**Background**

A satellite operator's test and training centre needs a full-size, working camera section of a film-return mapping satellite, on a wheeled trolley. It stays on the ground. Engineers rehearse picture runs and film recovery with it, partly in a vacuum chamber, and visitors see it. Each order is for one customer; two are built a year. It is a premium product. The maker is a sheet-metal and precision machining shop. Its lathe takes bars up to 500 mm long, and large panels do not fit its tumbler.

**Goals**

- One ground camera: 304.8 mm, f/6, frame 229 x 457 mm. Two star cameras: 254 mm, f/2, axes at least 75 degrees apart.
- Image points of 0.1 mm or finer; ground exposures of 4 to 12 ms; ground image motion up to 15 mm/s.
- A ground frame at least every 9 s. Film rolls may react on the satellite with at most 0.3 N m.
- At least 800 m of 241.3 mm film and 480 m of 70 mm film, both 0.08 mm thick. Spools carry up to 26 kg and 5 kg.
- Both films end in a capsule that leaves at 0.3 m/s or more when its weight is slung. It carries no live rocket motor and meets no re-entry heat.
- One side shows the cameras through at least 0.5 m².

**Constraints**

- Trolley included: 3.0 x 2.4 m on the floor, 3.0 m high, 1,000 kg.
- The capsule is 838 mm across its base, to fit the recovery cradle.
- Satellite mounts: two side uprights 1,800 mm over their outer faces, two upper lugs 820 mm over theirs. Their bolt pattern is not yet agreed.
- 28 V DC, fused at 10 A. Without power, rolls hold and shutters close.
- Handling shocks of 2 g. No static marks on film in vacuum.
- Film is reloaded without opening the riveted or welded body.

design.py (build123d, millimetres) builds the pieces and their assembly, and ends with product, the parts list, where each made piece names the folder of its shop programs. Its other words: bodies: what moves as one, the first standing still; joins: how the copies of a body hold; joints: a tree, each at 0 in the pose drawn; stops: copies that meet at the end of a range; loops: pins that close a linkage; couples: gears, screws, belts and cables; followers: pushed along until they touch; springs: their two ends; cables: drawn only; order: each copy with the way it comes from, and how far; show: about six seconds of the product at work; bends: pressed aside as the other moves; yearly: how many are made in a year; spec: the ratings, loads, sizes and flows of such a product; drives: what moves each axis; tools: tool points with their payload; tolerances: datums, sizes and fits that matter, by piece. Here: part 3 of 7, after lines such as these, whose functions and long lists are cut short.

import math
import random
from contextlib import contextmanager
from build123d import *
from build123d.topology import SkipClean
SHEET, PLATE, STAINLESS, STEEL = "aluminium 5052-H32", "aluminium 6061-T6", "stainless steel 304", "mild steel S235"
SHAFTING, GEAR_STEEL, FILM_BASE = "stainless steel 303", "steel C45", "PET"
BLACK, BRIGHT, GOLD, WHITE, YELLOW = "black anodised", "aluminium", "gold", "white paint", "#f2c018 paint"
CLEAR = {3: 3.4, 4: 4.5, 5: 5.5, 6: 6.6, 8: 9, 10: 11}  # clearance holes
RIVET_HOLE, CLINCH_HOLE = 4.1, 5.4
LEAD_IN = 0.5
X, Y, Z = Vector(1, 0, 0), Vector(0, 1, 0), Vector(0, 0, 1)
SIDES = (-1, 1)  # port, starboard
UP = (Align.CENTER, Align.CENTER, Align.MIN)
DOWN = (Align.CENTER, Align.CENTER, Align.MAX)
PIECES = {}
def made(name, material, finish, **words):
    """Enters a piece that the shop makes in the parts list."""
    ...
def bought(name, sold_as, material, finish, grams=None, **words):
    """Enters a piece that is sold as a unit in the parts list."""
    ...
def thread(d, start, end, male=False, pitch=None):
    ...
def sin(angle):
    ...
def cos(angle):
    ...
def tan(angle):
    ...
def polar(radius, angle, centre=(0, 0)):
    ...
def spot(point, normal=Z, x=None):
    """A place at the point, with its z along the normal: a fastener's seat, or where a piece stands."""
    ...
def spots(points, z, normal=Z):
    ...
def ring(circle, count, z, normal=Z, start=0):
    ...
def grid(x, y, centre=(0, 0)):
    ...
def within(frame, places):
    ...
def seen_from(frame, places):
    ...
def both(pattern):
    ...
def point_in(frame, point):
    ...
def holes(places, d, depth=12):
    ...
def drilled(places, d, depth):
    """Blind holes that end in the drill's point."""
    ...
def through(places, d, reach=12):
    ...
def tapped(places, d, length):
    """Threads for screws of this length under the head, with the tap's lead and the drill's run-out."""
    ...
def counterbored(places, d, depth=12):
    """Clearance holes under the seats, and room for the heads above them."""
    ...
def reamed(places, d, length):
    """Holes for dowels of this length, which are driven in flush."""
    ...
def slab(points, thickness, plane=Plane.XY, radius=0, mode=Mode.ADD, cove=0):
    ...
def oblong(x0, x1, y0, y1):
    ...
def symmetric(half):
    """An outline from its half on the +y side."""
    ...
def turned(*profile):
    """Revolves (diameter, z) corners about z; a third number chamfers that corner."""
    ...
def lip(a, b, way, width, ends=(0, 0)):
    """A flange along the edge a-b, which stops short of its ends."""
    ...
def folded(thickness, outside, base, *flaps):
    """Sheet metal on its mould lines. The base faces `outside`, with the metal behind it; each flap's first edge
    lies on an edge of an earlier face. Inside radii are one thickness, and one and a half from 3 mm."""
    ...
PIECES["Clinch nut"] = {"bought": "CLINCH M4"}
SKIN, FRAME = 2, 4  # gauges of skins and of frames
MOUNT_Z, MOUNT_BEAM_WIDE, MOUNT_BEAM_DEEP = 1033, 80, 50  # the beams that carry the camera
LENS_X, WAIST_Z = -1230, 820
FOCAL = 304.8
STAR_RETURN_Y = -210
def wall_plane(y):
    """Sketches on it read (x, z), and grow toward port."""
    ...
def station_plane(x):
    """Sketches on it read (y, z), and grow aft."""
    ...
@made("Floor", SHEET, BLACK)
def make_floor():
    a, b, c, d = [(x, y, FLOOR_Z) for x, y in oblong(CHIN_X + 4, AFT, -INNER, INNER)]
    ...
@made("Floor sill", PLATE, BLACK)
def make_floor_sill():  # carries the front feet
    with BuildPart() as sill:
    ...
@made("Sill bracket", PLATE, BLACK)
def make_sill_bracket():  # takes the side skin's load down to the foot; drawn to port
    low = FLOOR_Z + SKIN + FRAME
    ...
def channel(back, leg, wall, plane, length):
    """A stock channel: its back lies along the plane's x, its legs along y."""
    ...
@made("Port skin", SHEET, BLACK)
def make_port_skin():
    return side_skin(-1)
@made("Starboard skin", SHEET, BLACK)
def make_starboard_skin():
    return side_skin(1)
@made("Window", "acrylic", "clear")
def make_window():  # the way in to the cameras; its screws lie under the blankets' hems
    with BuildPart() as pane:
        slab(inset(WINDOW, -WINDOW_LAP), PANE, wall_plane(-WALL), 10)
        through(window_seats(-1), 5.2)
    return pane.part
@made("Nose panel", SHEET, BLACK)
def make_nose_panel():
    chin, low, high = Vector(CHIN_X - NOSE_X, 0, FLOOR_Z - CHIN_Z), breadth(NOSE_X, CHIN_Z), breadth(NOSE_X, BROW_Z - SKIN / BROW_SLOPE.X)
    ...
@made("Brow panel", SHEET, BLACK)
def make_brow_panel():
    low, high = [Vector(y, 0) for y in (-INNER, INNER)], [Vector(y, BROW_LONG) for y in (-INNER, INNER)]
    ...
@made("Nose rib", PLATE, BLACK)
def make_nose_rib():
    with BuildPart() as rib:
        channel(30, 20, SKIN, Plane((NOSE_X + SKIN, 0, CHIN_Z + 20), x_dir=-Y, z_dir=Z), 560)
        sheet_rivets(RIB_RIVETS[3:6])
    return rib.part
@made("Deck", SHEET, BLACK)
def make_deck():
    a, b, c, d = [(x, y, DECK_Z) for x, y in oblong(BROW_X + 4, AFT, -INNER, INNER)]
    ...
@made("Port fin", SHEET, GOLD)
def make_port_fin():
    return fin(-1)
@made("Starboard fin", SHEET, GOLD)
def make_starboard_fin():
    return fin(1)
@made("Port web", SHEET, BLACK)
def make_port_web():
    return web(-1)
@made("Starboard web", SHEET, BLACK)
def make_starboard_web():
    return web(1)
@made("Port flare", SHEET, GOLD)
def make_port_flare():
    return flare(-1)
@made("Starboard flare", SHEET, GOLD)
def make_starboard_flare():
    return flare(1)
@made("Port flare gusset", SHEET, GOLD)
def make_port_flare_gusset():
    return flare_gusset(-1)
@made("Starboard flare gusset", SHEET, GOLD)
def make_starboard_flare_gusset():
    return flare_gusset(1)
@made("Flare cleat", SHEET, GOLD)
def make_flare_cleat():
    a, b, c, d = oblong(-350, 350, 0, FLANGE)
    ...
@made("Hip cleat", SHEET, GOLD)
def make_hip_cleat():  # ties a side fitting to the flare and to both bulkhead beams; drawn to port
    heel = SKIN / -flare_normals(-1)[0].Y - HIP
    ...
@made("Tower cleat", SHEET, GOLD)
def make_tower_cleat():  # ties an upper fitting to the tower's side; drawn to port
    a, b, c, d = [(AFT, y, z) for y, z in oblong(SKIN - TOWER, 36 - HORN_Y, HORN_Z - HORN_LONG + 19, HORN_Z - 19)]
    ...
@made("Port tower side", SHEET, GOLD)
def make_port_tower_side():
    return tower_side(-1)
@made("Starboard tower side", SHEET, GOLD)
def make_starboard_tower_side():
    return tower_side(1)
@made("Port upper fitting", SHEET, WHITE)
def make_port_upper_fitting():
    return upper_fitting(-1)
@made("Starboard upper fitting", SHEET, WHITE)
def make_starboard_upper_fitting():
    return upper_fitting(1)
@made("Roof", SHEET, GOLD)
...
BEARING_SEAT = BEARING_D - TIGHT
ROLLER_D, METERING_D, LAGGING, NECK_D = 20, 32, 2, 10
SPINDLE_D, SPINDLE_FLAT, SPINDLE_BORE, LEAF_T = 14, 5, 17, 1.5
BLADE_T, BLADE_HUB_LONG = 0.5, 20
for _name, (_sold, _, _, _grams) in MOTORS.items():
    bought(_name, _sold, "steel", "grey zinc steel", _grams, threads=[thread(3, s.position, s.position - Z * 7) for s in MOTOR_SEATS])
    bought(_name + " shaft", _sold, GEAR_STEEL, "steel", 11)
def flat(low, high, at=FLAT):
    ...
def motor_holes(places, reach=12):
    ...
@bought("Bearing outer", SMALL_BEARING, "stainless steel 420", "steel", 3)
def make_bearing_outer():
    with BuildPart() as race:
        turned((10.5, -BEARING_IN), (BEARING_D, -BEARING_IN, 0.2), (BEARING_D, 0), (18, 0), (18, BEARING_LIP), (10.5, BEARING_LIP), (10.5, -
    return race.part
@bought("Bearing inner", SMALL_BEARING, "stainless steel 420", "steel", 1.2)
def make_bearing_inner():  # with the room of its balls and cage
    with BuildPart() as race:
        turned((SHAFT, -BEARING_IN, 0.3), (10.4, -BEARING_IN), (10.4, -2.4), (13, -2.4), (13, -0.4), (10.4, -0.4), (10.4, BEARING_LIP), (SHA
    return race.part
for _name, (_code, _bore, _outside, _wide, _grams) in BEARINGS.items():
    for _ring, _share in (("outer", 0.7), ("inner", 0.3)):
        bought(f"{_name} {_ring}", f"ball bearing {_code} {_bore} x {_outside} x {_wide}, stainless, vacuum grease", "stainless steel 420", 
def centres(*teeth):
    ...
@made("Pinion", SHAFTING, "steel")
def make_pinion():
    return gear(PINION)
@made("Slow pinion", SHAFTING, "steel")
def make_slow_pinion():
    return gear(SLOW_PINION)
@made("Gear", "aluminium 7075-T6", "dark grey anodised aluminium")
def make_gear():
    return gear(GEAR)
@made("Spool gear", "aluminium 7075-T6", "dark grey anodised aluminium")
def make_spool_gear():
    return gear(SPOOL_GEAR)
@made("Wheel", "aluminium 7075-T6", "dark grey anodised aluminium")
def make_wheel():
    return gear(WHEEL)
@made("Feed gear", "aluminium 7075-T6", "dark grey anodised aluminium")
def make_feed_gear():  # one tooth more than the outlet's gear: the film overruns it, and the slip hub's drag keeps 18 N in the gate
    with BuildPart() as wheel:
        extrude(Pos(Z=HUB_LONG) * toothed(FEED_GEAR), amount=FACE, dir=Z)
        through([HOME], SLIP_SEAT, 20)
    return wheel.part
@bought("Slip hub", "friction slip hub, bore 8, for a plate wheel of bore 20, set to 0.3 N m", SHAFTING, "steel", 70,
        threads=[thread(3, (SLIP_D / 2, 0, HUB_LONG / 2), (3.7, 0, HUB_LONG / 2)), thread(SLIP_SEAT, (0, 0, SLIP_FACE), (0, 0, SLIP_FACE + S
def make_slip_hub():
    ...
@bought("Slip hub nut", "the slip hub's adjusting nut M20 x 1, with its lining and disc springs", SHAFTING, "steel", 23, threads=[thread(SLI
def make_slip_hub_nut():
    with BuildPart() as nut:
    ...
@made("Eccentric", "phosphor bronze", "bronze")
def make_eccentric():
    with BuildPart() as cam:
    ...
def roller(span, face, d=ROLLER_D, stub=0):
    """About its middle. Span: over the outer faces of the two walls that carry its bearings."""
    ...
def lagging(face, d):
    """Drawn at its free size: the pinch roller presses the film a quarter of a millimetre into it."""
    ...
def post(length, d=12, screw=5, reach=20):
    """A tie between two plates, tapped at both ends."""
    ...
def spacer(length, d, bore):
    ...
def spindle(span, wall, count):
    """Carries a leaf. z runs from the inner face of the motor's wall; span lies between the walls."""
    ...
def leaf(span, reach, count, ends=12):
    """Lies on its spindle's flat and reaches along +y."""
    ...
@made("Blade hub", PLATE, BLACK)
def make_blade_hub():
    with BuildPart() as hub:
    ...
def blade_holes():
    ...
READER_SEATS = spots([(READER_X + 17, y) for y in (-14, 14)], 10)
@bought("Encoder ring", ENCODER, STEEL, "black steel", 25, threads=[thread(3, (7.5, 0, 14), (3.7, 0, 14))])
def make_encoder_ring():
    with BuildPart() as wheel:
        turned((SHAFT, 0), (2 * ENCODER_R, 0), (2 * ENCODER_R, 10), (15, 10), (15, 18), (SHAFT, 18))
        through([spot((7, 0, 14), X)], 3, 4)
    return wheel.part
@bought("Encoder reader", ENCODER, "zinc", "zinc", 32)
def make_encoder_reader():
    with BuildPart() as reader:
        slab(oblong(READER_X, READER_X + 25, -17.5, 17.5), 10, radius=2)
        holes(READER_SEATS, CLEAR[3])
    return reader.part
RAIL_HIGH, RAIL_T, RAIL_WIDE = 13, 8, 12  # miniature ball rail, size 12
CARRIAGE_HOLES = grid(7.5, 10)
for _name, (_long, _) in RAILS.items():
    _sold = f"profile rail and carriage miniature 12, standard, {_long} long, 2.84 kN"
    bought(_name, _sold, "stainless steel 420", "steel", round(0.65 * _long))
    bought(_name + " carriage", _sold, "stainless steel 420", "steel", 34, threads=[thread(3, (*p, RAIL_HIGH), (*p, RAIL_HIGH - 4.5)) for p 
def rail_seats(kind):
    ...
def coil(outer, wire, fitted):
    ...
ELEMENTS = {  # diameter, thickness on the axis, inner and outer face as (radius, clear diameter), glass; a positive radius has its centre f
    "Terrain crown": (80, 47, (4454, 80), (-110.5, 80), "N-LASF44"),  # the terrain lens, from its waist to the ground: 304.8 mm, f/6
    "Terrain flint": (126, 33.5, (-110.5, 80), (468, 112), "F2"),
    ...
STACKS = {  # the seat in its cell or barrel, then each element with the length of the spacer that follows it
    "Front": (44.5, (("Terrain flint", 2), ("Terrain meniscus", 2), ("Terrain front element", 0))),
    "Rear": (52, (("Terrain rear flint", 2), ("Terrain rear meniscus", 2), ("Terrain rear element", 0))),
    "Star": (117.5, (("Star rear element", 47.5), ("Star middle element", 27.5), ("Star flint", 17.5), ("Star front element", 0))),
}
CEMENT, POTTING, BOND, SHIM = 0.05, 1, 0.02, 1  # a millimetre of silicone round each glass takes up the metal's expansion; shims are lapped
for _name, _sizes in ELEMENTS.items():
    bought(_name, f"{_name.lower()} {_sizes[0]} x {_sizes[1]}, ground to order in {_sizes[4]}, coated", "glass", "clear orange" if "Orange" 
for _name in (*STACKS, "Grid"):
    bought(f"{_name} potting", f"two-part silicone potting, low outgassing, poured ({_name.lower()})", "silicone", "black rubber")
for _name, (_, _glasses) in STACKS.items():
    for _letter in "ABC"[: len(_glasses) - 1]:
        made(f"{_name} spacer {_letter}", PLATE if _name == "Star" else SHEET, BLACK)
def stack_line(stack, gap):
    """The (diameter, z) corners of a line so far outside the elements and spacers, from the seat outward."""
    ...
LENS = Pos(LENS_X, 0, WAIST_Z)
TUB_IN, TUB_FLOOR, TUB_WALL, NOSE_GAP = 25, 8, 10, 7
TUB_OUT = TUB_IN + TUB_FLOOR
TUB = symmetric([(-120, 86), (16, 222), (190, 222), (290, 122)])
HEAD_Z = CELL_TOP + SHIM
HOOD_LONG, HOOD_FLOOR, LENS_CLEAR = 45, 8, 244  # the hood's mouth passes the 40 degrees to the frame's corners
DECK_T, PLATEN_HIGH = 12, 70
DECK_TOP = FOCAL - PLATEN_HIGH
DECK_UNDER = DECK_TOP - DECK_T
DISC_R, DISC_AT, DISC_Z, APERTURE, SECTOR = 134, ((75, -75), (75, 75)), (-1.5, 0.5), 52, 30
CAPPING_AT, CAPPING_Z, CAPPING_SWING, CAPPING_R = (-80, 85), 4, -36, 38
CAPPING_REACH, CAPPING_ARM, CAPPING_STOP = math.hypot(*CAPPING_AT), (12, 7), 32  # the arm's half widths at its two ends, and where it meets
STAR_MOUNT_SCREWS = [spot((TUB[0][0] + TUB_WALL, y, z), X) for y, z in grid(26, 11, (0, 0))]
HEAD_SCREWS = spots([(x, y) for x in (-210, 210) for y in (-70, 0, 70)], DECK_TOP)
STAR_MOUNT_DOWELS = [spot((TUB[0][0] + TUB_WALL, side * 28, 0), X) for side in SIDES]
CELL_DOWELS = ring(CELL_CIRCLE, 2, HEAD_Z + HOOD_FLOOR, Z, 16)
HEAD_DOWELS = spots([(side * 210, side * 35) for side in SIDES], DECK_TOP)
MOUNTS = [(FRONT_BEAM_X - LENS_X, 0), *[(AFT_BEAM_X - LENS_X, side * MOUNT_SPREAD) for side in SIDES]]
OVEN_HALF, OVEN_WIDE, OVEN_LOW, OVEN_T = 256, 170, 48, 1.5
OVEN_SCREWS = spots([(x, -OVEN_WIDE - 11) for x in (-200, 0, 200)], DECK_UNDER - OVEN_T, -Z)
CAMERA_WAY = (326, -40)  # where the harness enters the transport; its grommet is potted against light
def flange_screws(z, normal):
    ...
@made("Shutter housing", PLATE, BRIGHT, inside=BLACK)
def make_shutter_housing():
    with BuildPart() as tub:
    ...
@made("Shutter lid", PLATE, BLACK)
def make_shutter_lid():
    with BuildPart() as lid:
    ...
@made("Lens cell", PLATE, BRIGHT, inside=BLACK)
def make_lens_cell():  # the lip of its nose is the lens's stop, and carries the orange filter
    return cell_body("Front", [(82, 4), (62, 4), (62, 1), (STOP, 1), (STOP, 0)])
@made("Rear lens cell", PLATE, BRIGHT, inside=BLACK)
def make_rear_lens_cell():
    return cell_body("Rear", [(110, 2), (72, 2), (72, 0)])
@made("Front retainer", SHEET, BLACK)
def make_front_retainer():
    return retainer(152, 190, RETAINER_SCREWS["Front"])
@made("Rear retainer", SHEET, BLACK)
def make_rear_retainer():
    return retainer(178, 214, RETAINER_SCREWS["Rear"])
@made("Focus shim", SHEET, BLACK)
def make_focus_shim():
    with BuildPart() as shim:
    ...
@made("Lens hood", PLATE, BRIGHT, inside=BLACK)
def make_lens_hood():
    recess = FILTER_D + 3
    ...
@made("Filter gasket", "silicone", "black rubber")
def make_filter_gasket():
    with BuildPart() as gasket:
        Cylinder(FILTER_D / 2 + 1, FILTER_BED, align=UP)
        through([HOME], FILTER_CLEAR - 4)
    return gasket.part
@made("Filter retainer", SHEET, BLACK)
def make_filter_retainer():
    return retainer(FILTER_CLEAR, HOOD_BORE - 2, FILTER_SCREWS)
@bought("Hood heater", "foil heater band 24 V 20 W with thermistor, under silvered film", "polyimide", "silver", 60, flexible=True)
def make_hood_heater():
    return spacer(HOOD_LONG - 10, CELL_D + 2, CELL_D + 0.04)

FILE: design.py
@made("Lens head", PLATE, BLACK)
def make_lens_head():
    with BuildPart() as head:
        slab(oblong(-184, 184, -142, 142), 45, Plane.XY.offset(HEAD_Z), 70)
        slab(oblong(-220, 220, -142, 142), DECK_UNDER - HEAD_Z - 45, Plane.XY.offset(HEAD_Z + 45), 50)
        slab(oblong(-168, 168, -130, 130), 80, Plane.XY.offset(HEAD_Z + HOOD_FLOOR), 60, Mode.SUBTRACT)
        slab(oblong(-200, 200, -130, 130), 40, Plane.XY.offset(HEAD_Z + 55), 40, Mode.SUBTRACT)
        through([Pos(Z=HEAD_Z)], LENS_CLEAR)
        holes(flange_screws(HEAD_Z + HOOD_FLOOR, Z), CLEAR[5])
        tapped(HEAD_SCREWS, 6, 25)
        reamed(CELL_DOWELS, 4, 16)
        reamed(HEAD_DOWELS, 4, 24)
    return head.part


@made("Camera deck", PLATE, BLACK)
def make_camera_deck():
    front, aft = MOUNTS[0][0] - 22, MOUNTS[1][0] + 22
    with BuildPart() as deck:
        slab(symmetric([(front, 40), (-330, 192), (aft, 192), (aft, 112), (400, 100)]), DECK_T, Plane.XY.offset(DECK_UNDER), 8)
        slab(oblong(-192, 192, -112, 112), DECK_T, Plane.XY.offset(DECK_UNDER), 20, Mode.SUBTRACT)
        through(HEAD_SCREWS, CLEAR[6], 20)
        through(spots(MOUNTS, DECK_TOP), CLEAR[10], 20)
        through(OVEN_SCREWS + within(Rot(Z=180), OVEN_SCREWS), 4, 20)
        through(within(Pos(Z=FOCAL), both(plate_foot_screws)), CLEAR[5], 20)
        through(within(Pos(Z=FOCAL), both(flexure_block_screws) + both(abutment_screws)), CLEAR[4], 20)
        reamed(HEAD_DOWELS + within(Pos(Z=FOCAL), both(plate_dowels) + both(flexure_block_dowels)), 4, 24)
        through([Pos(*CAMERA_WAY, DECK_TOP)], GROMMET_HOLE, 20)
    return deck.part


@made("Mount pad", "phenolic laminate", "#8a5a2a plastic")
def make_mount_pad():  # keeps the oven's heat in
    return spacer(WAIST_Z + DECK_UNDER - MOUNT_Z, 40, CLEAR[10])


@made("Shutter spindle", SHAFTING, "steel")
def make_shutter_spindle():
    low, high = -TUB_OUT - BEARING_LIP, TUB_OUT + 20
    with BuildPart() as shaft:
        turned((0, low), (SHAFT, low, 0.4), (SHAFT, high, 0.4), (0, high))
        flat(-TUB_IN + 1, TUB_IN - 1)
        flat(TUB_OUT + 6, high)
    return shaft.part


@made("Shutter disc", STAINLESS, "blackened steel")
def make_shutter_disc():
    """Two sectors face each other, for balance; the first opens toward +x."""
    reach = math.hypot(*DISC_AT[0])
    with BuildPart() as disc:
        Cylinder(DISC_R, BLADE_T, align=DOWN)
        with BuildSketch():
            for turn in (0, 180):
                Polygon(*[polar(r, turn + a * SECTOR / 2) for r, a in ((reach - APERTURE / 2 - 2, 1), (reach - APERTURE / 2 - 2, -1), (2 * DISC_R, -1), (2 * DISC_R, 1))], align=None)
        extrude(amount=-BLADE_T, mode=Mode.SUBTRACT)
        blade_holes()
    return disc.part


@made("Capping blade", SHEET, BLACK)
def make_capping_blade():  # light enough to clear the aperture between two openings of the discs
    with BuildPart() as blade:
        with BuildSketch():
            Circle(16)
            Polygon(*symmetric([(0, CAPPING_ARM[0]), (-CAPPING_REACH, CAPPING_ARM[1])]), align=None)
            with Locations((-CAPPING_REACH, 0)):
                Circle(CAPPING_R)
        extrude(amount=-BLADE_T)
        blade_holes()
    return blade.part


@made("Oven half", SHEET, "silver")
def make_oven_half():
    a, b, c, d = [(x, -OVEN_WIDE, z) for x, z in oblong(-OVEN_HALF, OVEN_HALF, OVEN_LOW, DECK_UNDER - OVEN_T)]
    with BuildPart() as half:
        add(folded(OVEN_T, -Y, [a, b, c, d], lip(b, c, Y, OVEN_WIDE - 0.3, (22, 4)), lip(d, a, Y, OVEN_WIDE - 0.3, (4, 22)), lip(c, d, -Y, 20, (6, 6))))
        through(OVEN_SCREWS, CLEAR[4])
    return half.part


OVEN_STAND_OFF, OVEN_BLANKET = 6, oblong(24 - OVEN_HALF, OVEN_HALF - 24, OVEN_LOW + 12, DECK_UNDER - 8)


@made("Oven blanket", FILM_BASE, "silver")
def make_oven_blanket():
    return blanket(*plain(OVEN_BLANKET, [(-120, 130), (120, 130)], size=34, grain=40, depth=OVEN_STAND_OFF))


@bought("Oven heater", "foil heater 24 V 15 W with thermistor, 300 x 100", "polyimide", AMBER, 25, flexible=True)
def make_oven_heater():
    with BuildPart() as pad:
        Box(300, 100, 0.4, align=UP)
    return pad.part


@bought("Housing tape", "gold polyimide tape 25 mm, 160 long", "polyimide", GOLD, flexible=True)
def make_housing_tape():
    return tape(160, TAPE_WIDE)


@bought("Case tape", "gold polyimide tape 25 mm, 140 long", "polyimide", GOLD, flexible=True)
def make_case_tape():
    return tape(140, TAPE_WIDE)


# ================================================================ TERRAIN TRANSPORT (z = 0 on the grid plate)
PLATEN = LENS * Pos(Z=FOCAL)
PLATE_T, PLATE_OUT = 8, 151
PLATE_IN = PLATE_OUT - PLATE_T
PLATE_FRONT, PLATE_AFT, PLATE_TOP = -312, 344, 296
CHEEK_OUT, CHUTE_CHEEK, ROLLER_FACE = 130, 4, 250
WRAP = ROLLER_D / 2 + 0.06  # the film's middle line on a roller
SUPPLY_ROLL_R, STAR_ROLL_R, CORE_D = 170, 140, 152
SUPPLY_AT = (-478, 1135)
ENTRY_Z = SUPPLY_AT[1] + SUPPLY_ROLL_R + 0.06 - WAIST_Z - FOCAL
METER_IN = (277, 142)
METER_OUT = polar(centres(FEED_GEAR, WHEEL, WHEEL, WHEEL, WHEEL, GEAR), 174.5, METER_IN)
WHEELS_AT = [polar(centres(FEED_GEAR, WHEEL), 174.5, METER_IN), polar(centres(FEED_GEAR, WHEEL, WHEEL, WHEEL), 174.5, METER_IN)]
NIP = (METERING_D + ROLLER_D) / 2 + 0.12
PINCHES = [polar(NIP, -38, METER_IN), polar(NIP, 52, METER_OUT)]
SHUTTLE_AT, SHUTTLE_SPREAD, SHUTTLE_HALF, SHUTTLE_TRAVEL = (35, 117), 30, 44, 82  # it works within 2 of its stops
SHUTTLE_STOPS = [(SHUTTLE_AT[0] + way * (SHUTTLE_TRAVEL + SHUTTLE_HALF + 3), SHUTTLE_AT[1]) for way in SIDES]
SHUTTLE_ROLLERS = [(SHUTTLE_AT[0] + way * SHUTTLE_SPREAD, SHUTTLE_AT[1]) for way in (1, -1)]
RETURN_Z = 267 + WRAP
LOOP_Z, PLATEN_ROLLER_Z = SHUTTLE_AT[1] - ROLLER_D, 11  # all four runs to the shuttle are level, so that one loop takes what the other gives
THREADING = [  # each roller in the film's order, and which way the film turns on it seen from port
    ((250, ENTRY_Z - WRAP), 1), (METER_IN, -1), (SHUTTLE_ROLLERS[0], 1), ((252, LOOP_Z), -1), ((267, 58), -1), ((266, PLATEN_ROLLER_Z), -1), ((-266, PLATEN_ROLLER_Z), -1), ((-264, LOOP_Z), -1),
    (SHUTTLE_ROLLERS[1], 1), ((-145, SHUTTLE_AT[1] + ROLLER_D), -1), (METER_OUT, 1), ((-280, 213), -1), ((-280, RETURN_Z - WRAP), -1), ((286, RETURN_Z - WRAP), -1),
]
IDLERS = [at for at, _ in THREADING if at not in (METER_IN, METER_OUT, *SHUTTLE_ROLLERS)] + PINCHES
RACK_PITCH_Z, RACK_LOW, RACK_TEETH = 141, 131, 57
SHUTTLE_SHAFT_AT = (SHUTTLE_AT[0], RACK_PITCH_Z + centres(PINION))
PRESS_SHAFT_AT = (0, 62)
FRAME_HALF, FRAME_WIDE, FRAME_T, GLASS_T = 255, 140, 20, 12
FMC_SHAFT_AT = (FRAME_HALF + CAM_D / 2, -14)
STEP_DOWN = centres(GEAR, PINION)
DRIVE_AT = {"transport": polar(STEP_DOWN, 118, METER_OUT), "shuttle": polar(STEP_DOWN, 90, SHUTTLE_SHAFT_AT), "press": polar(STEP_DOWN, 4, PRESS_SHAFT_AT), "compensation": polar(STEP_DOWN, 35, FMC_SHAFT_AT)}
TIES_AT = [(-296, -52), (-60, 250), (322, 236)]
SHUTTLE_TIE_AT = (SHUTTLE_AT[0], 95)
FELT, FELT_SQUEEZE = 2, 0.3
PAD_LIFT, PRESS_T, BRIDGE_Z, BRIDGE_T = 2 * THROW - FELT_SQUEEZE, 6, 34, 6
PRESS_TOP = PAD_LIFT + FELT + PRESS_T
GUIDES, PILLARS, YOKE_Y, YOKE_T = grid(110, 80), grid(150, 133), 60, 3
BUSH_D, BUSH_LIP = 12, 2
FLEXURE_T, FLEXURE_HALF, CLAMP_T, CLAMP_HIGH = 0.2, 88, 2, 14
CAM_Y, ABUTMENT_X, SPRING_SEAT = 107, -276, 4
FIDUCIALS, DATA_BLOCK_AT, LOCK_X = grid(236, 100), (236, 50), -228
GRID_HALF, GRID_R = (240.5, 124.5), 7
PLATEN_STOP = spot((ABUTMENT_X - 13, CAM_Y + 11, -12), -X)  # a pin that stands half a millimetre clear of the platen's stroke
HOOD_T, HOOD_HALF, HOOD_FRONT, HOOD_AFT = 1.5, 182, PLATE_FRONT - 10, PLATE_AFT + 10
HOOD_GASKET, HOOD_FOOT, HOOD_NOTCH = 1.5, 1 - PLATEN_HIGH, 5  # the hood squeezes its gasket by a third
HOOD_SCREWS = spots([(x, side * (PLATE_OUT - PLATE_T / 2)) for x in (-250, 250) for side in SIDES], PLATE_TOP + HOOD_T)
GAS_INLET = (-257, 121)


def hood_side_screws(side):
    return [spot((x, side * (HOOD_HALF - 11), z), X * way) for way, x in zip(SIDES, (HOOD_FRONT, HOOD_AFT)) for z in (-30, 250)]


def across(at, y, side=-1, angle=0):
    """A place on an axis of the transport, with z toward that side; the angle counts as seen from port."""
    return spot((at[0], y, at[1]), Y * side, (cos(angle), 0, sin(angle)))


def plate_foot_screws(side):
    return spots([(x, side * (PLATE_OUT - PLATE_T / 2)) for x in (-270, -236, 236, 310)], -PLATEN_HIGH - DECK_T, -Z)


def plate_dowels(side):
    return spots([(x, side * (PLATE_OUT - PLATE_T / 2)) for x in (-253, 273)], -PLATEN_HIGH - DECK_T, -Z)


def flexure_block_dowels(side):
    return spots([(side * (FRAME_HALF - 10), y) for y in (-20, 20)], -PLATEN_HIGH - DECK_T, -Z)


def flexure_dowels(side, z):
    return [spot((side * (FRAME_HALF + FLEXURE_T + CLAMP_T), y, z), X * side) for y in (-35, 35)]


def flexure_block_screws(side):
    return spots([(side * (FRAME_HALF - 10), y) for y in (-45, 45)], -PLATEN_HIGH - DECK_T, -Z)


def abutment_screws(side):
    return spots([(ABUTMENT_X - 7, side * CAM_Y + dy) for dy in (-8, 8)], -PLATEN_HIGH - DECK_T, -Z)


def flexure_screws(side, z):
    return [spot((side * (FRAME_HALF + FLEXURE_T + CLAMP_T), y, z), X * side) for y in (-70, 0, 70)]


FLEXURE_ROWS = (-PLATEN_HIGH + 9, -FRAME_T + CLAMP_HIGH / 2)
FMC_SPRINGS = [spot((ABUTMENT_X - SPRING_SEAT, side * CAM_Y, -12), X) for side in SIDES]
FMC_READER = across(FMC_SHAFT_AT, PLATE_IN)


def rail_place(side):
    return across(SHUTTLE_AT, side * PLATE_IN, -side)


def yoke_screws(side):
    return spots([(x, side * (YOKE_Y + 15)) for x in (-14, 14)], PRESS_TOP + YOKE_T)


def rack_screws(side):
    return [spot((SHUTTLE_AT[0] + dx, side * (CHEEK_OUT - CHUTE_CHEEK), RACK_LOW + 4), Y * -side) for dx in (-36, 36)]


@made("Transport plate", PLATE, BLACK)
def make_transport_plate():  # drawn to port; the starboard one is the same plate
    at = lambda points: [across(p, -PLATE_OUT) for p in points]
    with BuildPart() as plate:
        slab(oblong(PLATE_FRONT, PLATE_AFT, -PLATEN_HIGH, PLATE_TOP), PLATE_T, wall_plane(-PLATE_IN), 4)
        for window in (oblong(-225, 225, -40, 26), oblong(-225, -60, 48, 92), oblong(105, 225, 48, 92), oblong(90, 225, 190, 262)):
            slab(window, PLATE_T, wall_plane(-PLATE_IN), 14, Mode.SUBTRACT)
        through(at([*IDLERS, METER_IN, METER_OUT, *WHEELS_AT, SHUTTLE_SHAFT_AT, PRESS_SHAFT_AT, FMC_SHAFT_AT]), BEARING_SEAT)
        motor_holes(at(DRIVE_AT.values()))
        through(at(TIES_AT), CLEAR[5])
        through(within(rail_place(-1), rail_seats("Shuttle rail")) + within(across(FMC_SHAFT_AT, -PLATE_IN), READER_SEATS), 3, 20)
        through(at(SHUTTLE_STOPS), 6)
        through(at([(seat.position.X, seat.position.Z) for seat in within(PLATEN_LOCK, PAWL_SEATS)]), CLEAR[3])
        tapped(plate_foot_screws(-1), 5, 25)
        reamed(plate_dowels(-1), 4, 24)
        tapped([seat for seat in HOOD_SCREWS if seat.position.Y < 0], 4, 10)
    return plate.part


@made("Transport tie", PLATE, BLACK)
def make_transport_tie():
    return post(2 * PLATE_IN)


@made("Film roller", PLATE, BRIGHT)
def make_film_roller():
    return roller(2 * PLATE_OUT, ROLLER_FACE)


@made("Short film roller", PLATE, BRIGHT)
def make_short_film_roller():
    return roller(2 * CHEEK_OUT, ROLLER_FACE)


STUB = GEAR_GAP + HUB_LONG + FACE - BEARING_LIP


@made("Metering roller", "aluminium 7075-T6", BRIGHT)
def make_metering_roller():
    return roller(2 * PLATE_OUT, ROLLER_FACE, METERING_D - 2 * LAGGING, STUB)


@bought("Metering sleeve", "silicone roller sleeve, bore 28, ground to 32.6, 248 long", "silicone", "#8c3b2e rubber")
def make_metering_sleeve():
    return lagging(ROLLER_FACE, 32.6)


@made("Cross shaft", SHAFTING, "steel")
def make_cross_shaft():
    low, high = -PLATE_OUT - BEARING_LIP, PLATE_OUT + BEARING_LIP + STUB
    with BuildPart() as shaft:
        turned((0, low), (SHAFT, low, 0.4), (SHAFT, high, 0.4), (0, high))
        for side in SIDES:
            flat(*sorted((side * (YOKE_Y - 16), side * (PLATE_IN - 2))))
        flat(PLATE_OUT + GEAR_GAP, high)
    return shaft.part


@made("Shuttle cheek", PLATE, BRIGHT)
def make_shuttle_cheek():  # drawn to port
    x, z = SHUTTLE_AT
    with BuildPart() as cheek:
        slab([(x + dx, z + dz) for dz, dx in symmetric([(-30, 12), (-12, SHUTTLE_HALF), (22, SHUTTLE_HALF)])], CHUTE_CHEEK, wall_plane(CHUTE_CHEEK - CHEEK_OUT), 4)
        through([across(p, -CHEEK_OUT) for p in SHUTTLE_ROLLERS], BEARING_SEAT)
        through(within(rail_place(-1), spots(CARRIAGE_HOLES, RAIL_HIGH)) + rack_screws(-1), CLEAR[3])
        through([across(SHUTTLE_TIE_AT, -CHEEK_OUT)], CLEAR[4])
    return cheek.part


@made("Shuttle tie", PLATE, BRIGHT)
def make_shuttle_tie():
    return post(2 * (CHEEK_OUT - CHUTE_CHEEK), 10, 4, 16)


@made("Rack", SHAFTING, "steel")
def make_rack():
    """Its pitch line lies on z = 0, with a gap at x = 0."""
    pitch, low = math.pi * MODULE, RACK_LOW - RACK_PITCH_Z
    half = (RACK_TEETH + 1) / 2 * pitch
    gap = lambda z: pitch / 4 + BACKLASH / 2 + z * tan(PRESSURE_ANGLE)
    with BuildPart() as rack:
        slab(oblong(-half, half, low, MODULE), FACE, wall_plane(FACE / 2))
        with BuildSketch(wall_plane(FACE / 2)):
            with GridLocations(pitch, 1, RACK_TEETH, 1):
                Polygon(*[(way * gap(z * MODULE), z * MODULE) for way, z in ((-1, 1), (-1, -1.25), (1, -1.25), (1, 1))], align=None)
        extrude(amount=FACE, mode=Mode.SUBTRACT)
        through([spot((seat.position.X - SHUTTLE_AT[0], 0, low + 4), Y) for seat in rack_screws(-1)], 3)
    return rack.part


def round_grid_plate(gap, mode=Mode.ADD):
    x, y = [half + gap for half in GRID_HALF]
    slab(oblong(-x, x, -y, y), GLASS_T, Plane.XY.offset(-GLASS_T), GRID_R + gap, mode)


@made("Platen frame", PLATE, BLACK)
def make_platen_frame():
    with BuildPart() as frame:
        slab(oblong(-FRAME_HALF, FRAME_HALF, -FRAME_WIDE, FRAME_WIDE), FRAME_T, Plane.XY.offset(-FRAME_T), 4)
        round_grid_plate(POTTING, Mode.SUBTRACT)
        slab(oblong(-230, 230, -115.5, 115.5), FRAME_T, Plane.XY.offset(-FRAME_T), 8, Mode.SUBTRACT)  # passes the 228.6 x 457.2 frame
        tapped(spots(PILLARS, 0), 4, 10)
        tapped(flexure_screws(-1, FLEXURE_ROWS[1]) + flexure_screws(1, FLEXURE_ROWS[1]), 3, 8)
        drilled([spot((-FRAME_HALF, seat.position.Y, seat.position.Z), -X) for seat in FMC_SPRINGS], 10.5, SPRING_SEAT)
        reamed(flexure_dowels(-1, FLEXURE_ROWS[1]) + flexure_dowels(1, FLEXURE_ROWS[1]), 3, 10)
        through(spots(FIDUCIALS, -FRAME_T), 5.5, FRAME_T - GLASS_T + 1)
        through([Pos(*DATA_BLOCK_AT, -FRAME_T)], 9, FRAME_T - GLASS_T + 1)
        holes([PLATEN_LOCK * spot((PAWL_X - 1, 0, PAWL_Z), X)], 6.2, PAWL_STROKE + 1)
    return frame.part


@bought("Grid plate", "glass reseau plate 481 x 249 x 12, 10 mm grid", "glass", "clear")
def make_grid_plate():
    with BuildPart() as plate:
        round_grid_plate(0)
    return plate.part


def make_grid_potting():
    with BuildPart() as silicone:
        round_grid_plate(POTTING - BOND)
        round_grid_plate(BOND, Mode.SUBTRACT)
    return silicone.part


@bought("Fiducial lamp", "fiducial projector lamp 5.5 mm, 5 V", "brass", "brass", 3)
def make_fiducial_lamp():
    with BuildPart() as lamp:
        turned((0, -8), (8, -8), (8, 0), (5.45, 0), (5.45, 7), (0, 7))
    return lamp.part


DATA_BLOCK_BACK = 10


def data_block(reach):
    with BuildPart() as unit:
        turned((0, -DATA_BLOCK_BACK), (12, -DATA_BLOCK_BACK), (12, 0), (8.95, 0), (8.95, reach), (0, reach))
    return unit.part


@bought("Data block", "serial lamp-array projector 9 mm, 5 V: prints time and frame number", "brass", "brass", 10)
def make_data_block():
    return data_block(7)


@bought("Star data block", "serial lamp-array projector 9 mm with turning prism, 5 V: prints time and frame number, and fogs the grid", "brass", "brass", 14)
def make_star_data_block():
    return data_block(14)


@made("Flexure", "stainless spring steel 301", "steel", flexible=True)
def make_flexure():  # drawn aft
    with BuildPart() as leaf_spring:
        slab(oblong(-FLEXURE_HALF, FLEXURE_HALF, FLEXURE_ROWS[0] - CLAMP_HIGH / 2, FLEXURE_ROWS[1] + CLAMP_HIGH / 2), FLEXURE_T, station_plane(FRAME_HALF), 2)
        through([seat for z in FLEXURE_ROWS for seat in flexure_screws(1, z)], CLEAR[3])
        reamed(flexure_dowels(1, FLEXURE_ROWS[0]) + flexure_dowels(1, FLEXURE_ROWS[1]), 3, 10)
    return leaf_spring.part


@made("Flexure clamp", STAINLESS, "steel")
def make_flexure_clamp():
    with BuildPart() as strip:
        slab(oblong(-FLEXURE_HALF, FLEXURE_HALF, -CLAMP_HIGH / 2, CLAMP_HIGH / 2), CLAMP_T, station_plane(FRAME_HALF + FLEXURE_T), 2)
        through(flexure_screws(1, 0), CLEAR[3])
        reamed(flexure_dowels(1, 0), 3, 10)
    return strip.part


@made("Flexure block", PLATE, BLACK)
def make_flexure_block():  # drawn aft
    with BuildPart() as block:
        slab(oblong(FRAME_HALF - 20, FRAME_HALF, -FLEXURE_HALF, FLEXURE_HALF), 16, Plane.XY.offset(-PLATEN_HIGH))
        through(flexure_block_screws(1), 4, 30)
        tapped(flexure_screws(1, FLEXURE_ROWS[0]), 3, 8)
        reamed(flexure_block_dowels(1), 4, 28)
        reamed(flexure_dowels(1, FLEXURE_ROWS[0]), 3, 10)
    return block.part


@made("Spring abutment", PLATE, BLACK)
def make_spring_abutment():  # drawn to starboard
    with BuildPart() as block:
        slab(oblong(ABUTMENT_X - 14, ABUTMENT_X, CAM_Y - 18, CAM_Y + 18), PLATEN_HIGH - 3, Plane.XY.offset(-PLATEN_HIGH))
        tapped(abutment_screws(1), 4, 20)
        holes([FMC_SPRINGS[1] * Pos(Z=SPRING_SEAT)], 10.5, SPRING_SEAT)
        through([PLATEN_STOP], 6, 20)
    return block.part


FMC_SPRING = {"wire": 1.2, "outer": 10, "active_coils": 10, "free_length": 40, "fitted_length": -ABUTMENT_X - FRAME_HALF + 2 * SPRING_SEAT}
PRESS_SPRING = {"wire": 1, "outer": 12, "active_coils": 6, "free_length": 33, "fitted_length": BRIDGE_Z - BUSH_LIP - PRESS_TOP}


@made("Platen spring", STAINLESS, "steel")
def make_platen_spring():
    return coil(FMC_SPRING["outer"], FMC_SPRING["wire"], FMC_SPRING["fitted_length"])


@made("Press spring", STAINLESS, "steel")
def make_press_spring():
    return coil(PRESS_SPRING["outer"], PRESS_SPRING["wire"], PRESS_SPRING["fitted_length"])


@made("Pressure plate", PLATE, BLACK)
def make_pressure_plate():
    with BuildPart() as plate:
        slab(oblong(-235, 235, -119, 119), PRESS_T, Plane.XY.offset(PRESS_TOP - PRESS_T), 8)
        through(spots(GUIDES, PRESS_TOP), SHAFT)
        through(both(yoke_screws), 4)
    return plate.part

@made("Press pad", "felt", "black felt")
def make_press_pad():
    with BuildPart() as pad:
        slab(oblong(-233, 233, -117, 117), FELT, Plane.XY.offset(PAD_LIFT), 8)
    return pad.part


PIECES["Guide pin"] = {"bought": "ISO2338 8x50"}


def make_guide_pin():
    with BuildPart() as pin:
        turned((0, 0), (SHAFT, 0, 0.8), (SHAFT, 50, 0.8), (0, 50))
    return pin.part


@bought("Guide bush", "sintered bronze flanged bush 8 x 12 x 16", "sintered bronze", "bronze", 9)
def make_guide_bush():  # sold oversize, for a reamed hole
    with BuildPart() as bush:
        turned((SHAFT + 0.05, -14), (BUSH_D + 0.03, -14, 0.4), (BUSH_D + 0.03, 0), (16, 0), (16, BUSH_LIP), (SHAFT + 0.05, BUSH_LIP))
    return bush.part


@made("Press bridge", PLATE, BLACK)
def make_press_bridge():
    with BuildPart() as bridge:
        slab(oblong(-162, 162, -FRAME_WIDE, FRAME_WIDE), BRIDGE_T, Plane.XY.offset(BRIDGE_Z), 6)
        slab(oblong(-80, 80, -YOKE_Y - 30, YOKE_Y + 30), BRIDGE_T, Plane.XY.offset(BRIDGE_Z), 14, Mode.SUBTRACT)
        through(spots(GUIDES, BRIDGE_Z), BUSH_D)
        through(spots(PILLARS, BRIDGE_Z), CLEAR[4])
    return bridge.part


@made("Bridge pillar", PLATE, BLACK)
def make_bridge_pillar():
    return spacer(BRIDGE_Z, 10, CLEAR[4])


@made("Press yoke", STAINLESS, "steel")
def make_press_yoke():  # drawn to starboard
    lifted, y = PRESS_SHAFT_AT[1] + THROW + CAM_D / 2, YOKE_Y - YOKE_T / 2
    a, b, c, d = [(x, y, z) for x, z in oblong(-25, 25, PRESS_TOP, lifted + 7)]
    with BuildPart() as yoke:
        add(folded(YOKE_T, -Y, [a, b, c, d], lip(a, b, Y, 26)))
        slab(oblong(-18, 18, lifted - 30, lifted), YOKE_T, wall_plane(y + YOKE_T), 3, Mode.SUBTRACT)
        holes(yoke_screws(1), CLEAR[4])
    return yoke.part


@made("Transport hood", SHEET, BLACK)
def make_transport_hood():
    top = PLATE_TOP + HOOD_T
    a, b, c, d = [(x, y, top) for x, y in oblong(HOOD_FRONT, HOOD_AFT, -HOOD_HALF, HOOD_HALF)]
    with BuildPart() as hood:
        add(folded(HOOD_T, Z, [a, b, c, d], lip(b, c, -Z, top - HOOD_FOOT), lip(d, a, -Z, top - HOOD_FOOT)))
        for z in (ENTRY_Z, RETURN_Z):
            slab(oblong(-125, 125, z - 6, z + 6), HOOD_T, station_plane(HOOD_AFT - HOOD_T), 4, Mode.SUBTRACT)
        holes(HOOD_SCREWS + both(hood_side_screws), CLEAR[4])
        holes(seen_from(PLATEN, HOOD_MOUTH_SCREWS), CLINCH_HOLE)
    return hood.part


HOOD_OPENING = oblong(HOOD_FRONT + HOOD_T, HOOD_AFT - HOOD_T, HOOD_FOOT, PLATE_TOP)


@made("Hood side", SHEET, "#3a3c44 paint")
def make_hood_side():  # drawn to port
    corners = [(x, -HOOD_HALF, z) for x, z in HOOD_OPENING]
    with BuildPart() as pan:
        add(folded(HOOD_T, -Y, corners, *[lip(corners[k - 1], corners[k], Y, 18, (HOOD_NOTCH, HOOD_NOTCH)) for k in range(4)]))
        holes(hood_side_screws(-1), CLINCH_HOLE)
        through([across(GAS_INLET, -HOOD_HALF)], 10.2)
    return pan.part


@made("Hood gasket", "foam", "black rubber")
def make_hood_gasket():
    with BuildPart() as gasket:
        slab(oblong(HOOD_FRONT - 2, HOOD_AFT + 2, -HOOD_HALF - 2, HOOD_HALF + 2), HOOD_GASKET, Plane.XY.offset(-PLATEN_HIGH), 2)
        slab(oblong(HOOD_FRONT + 5, HOOD_AFT - 5, 18 - HOOD_HALF, HOOD_HALF - 18), HOOD_GASKET, Plane.XY.offset(-PLATEN_HIGH), 2, Mode.SUBTRACT)
    return gasket.part


@bought("Corner seal", "black silicone sealant, low outgassing", "silicone", "black rubber")
def make_corner_seal():  # stops the notch between two of a hood side's flanges
    with BuildPart() as seal:
        Box(HOOD_NOTCH, HOOD_NOTCH, 16, align=UP)
    return seal.part


@bought("Hood heater pad", "foil heater 24 V 10 W, 410 x 56", "polyimide", "#cfc8b4 plastic", 20, flexible=True)
def make_hood_heater_pad():
    with BuildPart() as pad:
        Box(410, 56, 0.4, align=UP)
    return pad.part


@made("Hood stiffener", PLATE, BRIGHT)
def make_hood_stiffener():
    with BuildPart() as rib:
        channel(30, 10, SKIN, Plane((-245, 0, 0), x_dir=Y, z_dir=X), 465)
    return rib.part


# ================================================================ STAR CAMERAS (x aft along the raised plane, origin where the two film planes meet)
STAR_TILT = 10.6  # with 45 degrees aft it raises each axis 7.5 degrees
STAR_AT = (-295, 0, -68)
BENCH_ON_LENS = Location(STAR_AT, (0, -STAR_TILT, 0))
BENCH = LENS * BENCH_ON_LENS
BENCH_IN, BENCH_T = 70, 8
BENCH_OUT = BENCH_IN + BENCH_T
IMAGE_ALONG, STAR_RUN, STAR_SUPPLY_Y = 72, -117, 330
BENCH_FRONT, BENCH_ENDS, BLIND_X = -176, (-278, 398), -68
BOARD_FRONT, BOARD_BACK, BOARD_HALF, STAR_GLASS, FLATTENER = 4, 18, 68, 12.5, (240, 4)  # the platen's hollow face flattens the field: its radius, and the glass left on the axis
BARREL_START, BARREL_END, BARREL_D, BARREL_REAR_D, BARREL_BORE = BOARD_BACK + SHIM, 278, 156, 135, 112
STAR_FRAME, FRAME_RELIEF = oblong(-55, 55, -34, 34), 45
CASE_DEEP, CASE_HALF, CASE_HIGH, CASE_WALL, CASE_FLOOR = 50, 100, 115, 8, 6
LEAF_Y, LEAF_Z, LEAF_OPEN = 82, BARREL_END + 28, 30
LEAF_LAP, LEAF_STAGGER = 4, 3  # shut, one leaf lies over the other
BEZEL_Z = BARREL_END + CASE_DEEP
BAR_D, BAR_LONG, BAR_START = 12, 165, 92
BAR_WRAP = BAR_D / 2 + 0.2
STAR_ROLLER_FACE, STAR_CHUTE_OUT = 74, 44
STAR_METER = (STAR_RUN + METERING_D / 2 + 0.12, STAR_RUN - (METERING_D / 2 + 0.12) * tan(22.5))
STAR_IDLERS = [(-(WRAP + 0.06) / cos(45), 0), (STAR_RUN + WRAP + 0.06, -STAR_RUN + (WRAP + 0.06) * tan(22.5)), polar(NIP + 0.12, 150, STAR_METER)]
STAR_MOTOR_AT = polar(centres(GEAR, SLOW_PINION), 143, STAR_METER)
SHOE_RAIL, SHOE_CAM, SHOE_T = spot((-62, 0, BENCH_IN), -Z), (-125, 0), 3
SHOE_TOP, SHOE_BACK = BENCH_IN - RAIL_HIGH, 2 * THROW * cos(45) + FELT - FELT_SQUEEZE
CHUTE_RUN = STAR_RUN - 2 * BAR_WRAP
BARREL_SCREWS = spots(grid(43.5, 43.5), BOARD_FRONT + 5, -Z)
BARREL_DOWELS = spots([(0, side * 61.5) for side in SIDES], BOARD_FRONT, -Z)
STAR_DATA_BLOCK = spot((0, -BARREL_REAR_D / 2, 75), Y)
STAR_GLAND = spot((*STAR_MOTOR_AT, -BENCH_OUT), -Z)
CASE_SCREWS = ring(144, 4, BARREL_END + CASE_FLOOR, Z, 0)
BEZEL_SCREWS = spots(grid(CASE_HALF - 6, CASE_HIGH - 6), BEZEL_Z + SKIN)


def star_lens(side):
    """z along the line of sight from the middle of the image, y up."""
    return spot((-IMAGE_ALONG * cos(45), side * IMAGE_ALONG * sin(45), 0), (cos(45), side * sin(45), 0), (-side * sin(45), cos(45), 0))


def board_screws(way):
    return [spot((x, way * BENCH_OUT, (BOARD_FRONT + BOARD_BACK) / 2), Y * way) for x in (-24, 24)]


def tongue_screws(way):
    return spots(grid(11, 26, (90, 0)), way * BENCH_OUT, Z * way)


def board_dowels(way):
    return [spot((x, way * BENCH_OUT, (BOARD_FRONT + BOARD_BACK) / 2), Y * way) for x in (-48, 48)]


def tongue_dowels(way):
    return spots([(90, side * 26) for side in SIDES], way * BENCH_OUT, Z * way)


def on_both_boards(seats):
    return [seat for side in SIDES for seat in within(star_lens(side), seats)]


def board_edge(side, outer, z):
    """A point on the plane of a lens board's outer or inner end."""
    point = point_in(star_lens(side), (side * BOARD_HALF * (1 if outer else -1), 0, z))
    return (point.X, point.Y)


def apex_screw(way):
    return [spot((15, 0, way * BENCH_OUT), Z * way)]


def cover_screws(way):
    z = way * (BENCH_IN + BENCH_T / 2)
    return [spot((BENCH_FRONT - COVER_T, y, z), -X) for y in (-240, -40, 160, 360)] + [spot((-90, end + side * COVER_T, z), Y * side) for side, end in zip(SIDES, BENCH_ENDS)]


def turn_bar(side):
    """z along the bar, from where the film's middle lies on it."""
    y = (STAR_SUPPLY_Y, STAR_RETURN_Y)[side < 0] - side * math.pi * BAR_WRAP * cos(45)
    return spot((STAR_RUN - BAR_WRAP, y, 0), (0, side, 1), X * side)


def bar_foot(side):
    return Location((STAR_RUN - BAR_WRAP, turn_bar(side).position.Y, 0), 0 if side > 0 else 180)


FOOT_SCREWS = spots([(18, y) for y in (-66, -48)], -BENCH_OUT, -Z)


def leaf_place(way, turn=LEAF_OPEN):
    """The spindle of a star leaf: z from the motor's wall, x the way that its flat faces."""
    return spot((CASE_HALF - CASE_WALL, way * LEAF_Y, LEAF_Z + way * LEAF_STAGGER / 2), -X, (0, way * sin(turn), cos(turn)))


def leaf_stop(way):
    """The pin that a shut leaf lies on."""
    return spot((-CASE_HALF, way * (LEAF_Y - 30), leaf_place(way).position.Z + SPINDLE_FLAT - 2), -X)


def bench_plate(way):
    """What the two star decks share."""
    port, starboard = BENCH_ENDS
    edge = [(BENCH_FRONT, port), (-66, port), (-66, -150), (30, -54), (110, -54), (110, 54), (30, 54), (-66, 150), (-66, starboard), (BENCH_FRONT, starboard)]
    with BuildPart() as deck:
        slab(edge, BENCH_T, Plane.XY.offset(min(way * BENCH_IN, way * BENCH_OUT)), COVER_T)
        through(spots([*STAR_IDLERS, STAR_METER], way * BENCH_IN), BEARING_SEAT)
        through(on_both_boards(board_screws(way)) + apex_screw(way), CLEAR[4])
        through(tongue_screws(way), CLEAR[5])
        reamed(on_both_boards(board_dowels(way)) + tongue_dowels(way), 4, 16)
        tapped(cover_screws(way), 3, 8)
    return deck.part


@made("Star deck", PLATE, BLACK)
def make_star_deck():
    with BuildPart() as deck:
        add(bench_plate(1))
        for y in (STAR_RETURN_Y, STAR_SUPPLY_Y):
            slab(oblong(CHUTE_RUN - 6, CHUTE_RUN + 6, y - 38, y + 38), BENCH_T, Plane.XY.offset(BENCH_IN), 4, Mode.SUBTRACT)
        motor_holes(spots([STAR_MOTOR_AT, SHOE_CAM], BENCH_IN))
        through(within(SHOE_RAIL, rail_seats("Press rail")), 3, 20)
        through(seen_from(BENCH, mouth_screws("Star feed chute", 1) + mouth_screws("Star riser chute", 0)), 4, 20)
    return deck.part


@made("Lower star deck", PLATE, BLACK)
def make_lower_star_deck():
    with BuildPart() as deck:
        add(bench_plate(-1))
        through([seat for side in SIDES for seat in within(bar_foot(side), FOOT_SCREWS)], CLEAR[4])
        through([STAR_GLAND], 10)
    return deck.part


@bought("Star gland", "cable gland M10 for a 3 mm lead, with black seal", "brass", "nickel", 12, threads=[thread(10, (0, 0, 0), (0, 0, -7), True)])
def make_star_gland():
    with BuildPart() as gland:
        turned((3, -7), (10, -7, 1), (10, 0), (16, 0), (16, 12, 1), (3, 12))
    return gland.part


@made("Apex post", PLATE, BLACK)
def make_apex_post():  # closes the gap between the two lens boards
    near, far = [board_edge(1, False, z) for z in (BOARD_FRONT, BOARD_BACK)]
    with BuildPart() as bar:
        slab(symmetric([near, far, (24, far[1])]), 2 * BENCH_IN, Plane.XY.offset(-BENCH_IN))
        tapped(both(apex_screw), 4, 16)
    return bar.part


@made("Star mount", PLATE, BLACK)
def make_star_mount():
    face = [point_in(BENCH_ON_LENS.inverse(), (TUB[0][0], 0, z)) for z in (-24, 24)]
    with BuildPart() as mount:
        slab([(70, -BENCH_IN), (110, -BENCH_IN), (face[0].X - 16, face[0].Z - 14), *[(p.X, p.Z) for p in face], (face[1].X - 30, BENCH_IN), (70, BENCH_IN)], 72, wall_plane(36))
        slab([(82, -40), (104, -40), (140, 8), (140, 40), (82, 40)], 72, wall_plane(36), 10.5, Mode.SUBTRACT)
        tapped(tongue_screws(-1) + tongue_screws(1), 5, 20)
        tapped(seen_from(BENCH_ON_LENS, STAR_MOUNT_SCREWS), 6, 20)
        reamed(both(tongue_dowels), 4, 16)
        reamed(seen_from(BENCH_ON_LENS, STAR_MOUNT_DOWELS), 4, 24)
    return mount.part


@made("Lens board", PLATE, BLACK)
def make_lens_board():
    with BuildPart() as board:
        slab(oblong(-BOARD_HALF, BOARD_HALF, -BENCH_IN, BENCH_IN), BOARD_BACK - BOARD_FRONT, Plane.XY.offset(BOARD_FRONT))
        slab(oblong(-61, 61, -38.5, 38.5), STAR_GLASS - BOARD_FRONT, Plane.XY.offset(BOARD_FRONT), 4, Mode.SUBTRACT)
        slab(oblong(-56, 56, -34, 34), BOARD_BACK, radius=4, mode=Mode.SUBTRACT)
        counterbored(BARREL_SCREWS, 4)
        tapped(board_screws(-1) + board_screws(1), 4, 16)
        reamed(both(board_dowels) + BARREL_DOWELS, 4, 16)
    return board.part


@bought("Star platen", "plano-concave glass platen 120 x 75, 10 mm grid", "glass", "clear")
def make_star_platen():
    with BuildPart() as platen:
        slab(oblong(-60, 60, -37.5, 37.5), STAR_GLASS - 0.05, Plane.XY.offset(0.05), 3)
        with Locations((0, 0, sum(FLATTENER))):
            Sphere(FLATTENER[0], rotation=(90, 0, 0), mode=Mode.SUBTRACT)
    return platen.part


@made("Star barrel", PLATE, BLACK)
def make_star_barrel():
    bore, seat = stack_line("Star", POTTING), STACKS["Star"][0]
    outside = [(BARREL_REAR_D, BARREL_START, LEAD_IN), (BARREL_REAR_D, 150), (BARREL_D, 170), (BARREL_D, BARREL_END, LEAD_IN)]
    inside = [(bore[-1][0], BARREL_END, LEAD_IN), *bore[-2::-1], (106, seat), (106, seat - 4), (BARREL_BORE, seat - 4), (BARREL_BORE, BARREL_START)]
    with BuildPart() as barrel:
        turned(*outside, *inside)
        slab(STAR_FRAME, FRAME_RELIEF, Plane.XY.offset(BARREL_START), 8, Mode.SUBTRACT)  # lets the light into the frame's corners
        tapped(BARREL_SCREWS, 4, 20)
        tapped(CASE_SCREWS, 4, 16)
        reamed(BARREL_DOWELS, 4, 24)
        through([STAR_DATA_BLOCK], 9, 16)
    return barrel.part

@made("Star retainer", PLATE, BLACK)
def make_star_retainer():  # the shutter case bears on it
    d, top = stack_line("Star", POTTING)[-1]
    with BuildPart() as keeper:
        turned(*oblong(ELEMENTS["Star front element"][3][1], d - 0.1, top, BARREL_END))
    return keeper.part


@made("Star focus shim", SHEET, BLACK)
def make_star_focus_shim():
    with BuildPart() as shim:
        turned(*oblong(BARREL_BORE, BARREL_REAR_D, BOARD_BACK, BARREL_START))
        slab(STAR_FRAME, SHIM, Plane.XY.offset(BOARD_BACK), 8, Mode.SUBTRACT)
        through(BARREL_SCREWS + BARREL_DOWELS, CLEAR[4], 20)
    return shim.part


@made("Shutter case", PLATE, "silver", inside=BLACK)
def make_shutter_case():
    with BuildPart() as case:
        slab(oblong(-CASE_HALF, CASE_HALF, -CASE_HIGH, CASE_HIGH), CASE_DEEP, Plane.XY.offset(BARREL_END), 3)
        slab(oblong(CASE_WALL - CASE_HALF, CASE_HALF - CASE_WALL, CASE_WALL - CASE_HIGH, CASE_HIGH - CASE_WALL), CASE_DEEP, Plane.XY.offset(BARREL_END + CASE_FLOOR), 10.5, Mode.SUBTRACT)
        through([Pos(Z=BARREL_END)], 130)
        holes(CASE_SCREWS, CLEAR[4])
        tapped(BEZEL_SCREWS, 3, 8)
        motor_holes([leaf_place(way, 0) for way in SIDES], CASE_WALL)
        through([leaf_place(way, 0) * Pos(Z=STAR_SPAN) for way in SIDES], BEARING_SEAT, CASE_WALL)
        reamed([leaf_stop(way) for way in SIDES], 4, 28)
    return case.part


STAR_SPAN = 2 * (CASE_HALF - CASE_WALL)


@made("Star spindle", "aluminium 7075-T6", BRIGHT)
def make_star_spindle():
    return spindle(STAR_SPAN, CASE_WALL, 2)


@made("Star leaf", SHEET, "polished aluminium")
def make_star_leaf():
    return leaf(STAR_SPAN, LEAF_Y + LEAF_LAP / 2, 2)


@made("Bezel", SHEET, "silver")
def make_bezel():
    with BuildPart() as bezel:
        slab(oblong(-125, 125, -150, 150), SKIN, Plane.XY.offset(BEZEL_Z), 14)
        slab(oblong(-86, 86, -98, 98), SKIN, Plane.XY.offset(BEZEL_Z), 6, Mode.SUBTRACT)
        holes(BEZEL_SCREWS, CLEAR[3])
    return bezel.part


@made("Bezel foil", FILM_BASE, FOIL_GOLD)
def make_bezel_foil():
    with BuildPart() as foil:
        slab(oblong(-125, 125, -150, 150), FOIL, Plane.XY.offset(BEZEL_Z + SKIN), 14)
        slab(oblong(-102, 102, -126, 126), FOIL, Plane.XY.offset(BEZEL_Z + SKIN), 6, Mode.SUBTRACT)
    return foil.part


@made("Star roller", PLATE, BRIGHT)
def make_star_roller():
    return roller(2 * BENCH_OUT, STAR_ROLLER_FACE)


@made("Star metering roller", "aluminium 7075-T6", BRIGHT)
def make_star_metering_roller():
    return roller(2 * BENCH_OUT, STAR_ROLLER_FACE, METERING_D - 2 * LAGGING, STUB)


@bought("Star metering sleeve", "silicone roller sleeve, bore 28, ground to 32.8, 72 long", "silicone", "#8c3b2e rubber")
def make_star_metering_sleeve():
    return lagging(STAR_ROLLER_FACE, 32.8)


@made("Star chute roller", PLATE, BRIGHT)
def make_star_chute_roller():
    return roller(2 * STAR_CHUTE_OUT, STAR_ROLLER_FACE)


BAR_SEAT = 68  # from the film's middle down to the foot's face


@made("Turn bar", SHAFTING, "polished steel")
def make_turn_bar():
    with BuildPart() as bar:
        turned((0, -BAR_SEAT - 14), (SHAFT + 0.04, -BAR_SEAT - 14, 0.4), (SHAFT + 0.04, -BAR_SEAT), (BAR_D, -BAR_SEAT), (BAR_D, 76, 1), (0, 76))
    return bar.part


@made("Turn bar foot", PLATE, BLACK)
def make_turn_bar_foot():  # drawn to starboard, about the bar's middle
    face = -BAR_SEAT * cos(45)
    with BuildPart() as foot:
        slab([(-74, -BENCH_IN), (face + 10, -BENCH_IN), (face + 10, face - 10), (face - 8, face + 8), (-74, face + 8)], 36, station_plane(-10))
        holes([spot((0, face, face), (0, 1, 1))], SHAFT, 18)
        tapped(FOOT_SCREWS, 4, 16)
    return foot.part


def shoe_face(side, along, z):
    return point_in(star_lens(side), (side * (along - IMAGE_ALONG), z, -SHOE_BACK))


@made("Star press shoe", STAINLESS, "blackened steel")
def make_star_press_shoe():
    edges = [[shoe_face(side, along, SHOE_TOP) for along in (24, 128)] for side in SIDES]
    top = [edges[0][1], edges[0][0], (-30, -6, SHOE_TOP), (-30, 6, SHOE_TOP), edges[1][0], edges[1][1], (-112, 60, SHOE_TOP), (-150, 26, SHOE_TOP), (-150, -26, SHOE_TOP), (-112, -60, SHOE_TOP)]
    with BuildPart() as shoe:
        add(folded(SHOE_T, Z, top, *[lip(*edge, -Z, SHOE_TOP + 38) for edge in edges]))
        slab(oblong(SHOE_CAM[0] - THROW - CAM_D / 2 - 0.05, SHOE_CAM[0] - THROW + CAM_D / 2 + 0.05, -17, 17), SHOE_T, Plane.XY.offset(SHOE_TOP - SHOE_T), 3, Mode.SUBTRACT)
        through(within(SHOE_RAIL, spots(CARRIAGE_HOLES, RAIL_HIGH)), CLEAR[3])
    return shoe.part


@made("Star press pad", "felt", "black felt")
def make_star_press_pad():
    with BuildPart() as pad:
        slab(oblong(-50, 50, -34, 34), FELT, radius=3)
    return pad.part


@made("Star cover", SHEET, BLACK)
def make_star_cover():  # laps both decks and both blinds, and comes off for threading
    port, starboard = BENCH_ENDS
    with BuildPart() as cover:
        add(strip_along([(BLIND_X - 2, port), (BENCH_FRONT, port), (BENCH_FRONT, starboard), (BLIND_X - 2, starboard)], lambda p, way: (*p, way * (BENCH_OUT + 2)), 1))
        holes(both(cover_screws), CLEAR[3])
    return cover.part


def blind(side):
    """From inside the cover to the end of a lens board, which it laps."""
    end, tip = BENCH_ENDS[side > 0], board_edge(side, True, BOARD_FRONT + 2)
    knee = (BLIND_X, tip[1] + side * (BLIND_X - tip[0]))
    return strip_along([(BLIND_X - 20, end), (BLIND_X, end), knee, tip], lambda p, way: (*p, way * BENCH_IN), -side)


@made("Star port blind", SHEET, BLACK)
def make_star_port_blind():
    return blind(-1)


@made("Star starboard blind", SHEET, BLACK)
def make_star_starboard_blind():
    return blind(1)


def strip_along(path, place, hand):
    """A strip folded at each corner of a path; its metal lies to the left of the path, or with hand -1 to the right."""
    faces = [[place(a, -1), place(a, 1), place(b, 1), place(b, -1)] for a, b in zip(path, path[1:])]
    a, b = Vector(path[0]), Vector(path[1])
    right = a + (b - a).cross(Z) * hand
    with BuildPart() as strip:
        add(folded(COVER_T, Vector(place((right.X, right.Y), 1)) - Vector(place(path[0], 1)), *faces))
    return strip.part


# ================================================================ STARBOARD BAFFLE (in the star lens's frame); its place is taken by the window to port
SIGHT = BENCH * star_lens(1)
THROAT_Z, MOUTH_Z, THROAT_HALF, FIELD_HALF, COVER_T = 444, 1150, (124, 112), (12.5, 8), 1.5
HORN_LIP, THROAT_SIDES, THROAT_TOP = 22, (-140, 185), 128  # the throat and the vanes stand so far in from the horn, just outside the beam
VANE_STATIONS, VANE_T = (600, 780, 960), 1
SAFETY_AT, SAFETY_SWING = (160, 50), 90
SAFETY_STOP = spot((30, SAFETY_AT[1] - 150, THROAT_Z))  # the pin that the shut blade lies on
SUN_SENSOR_Y = 15 - THROAT_HALF[1]
HORN_RIVETS = spots([(x, THROAT_HALF[1] - 12) for x in (-60, 60)] + [(THROAT_HALF[0] - 12, y) for y in (-50, 50)], THROAT_Z + SKIN)
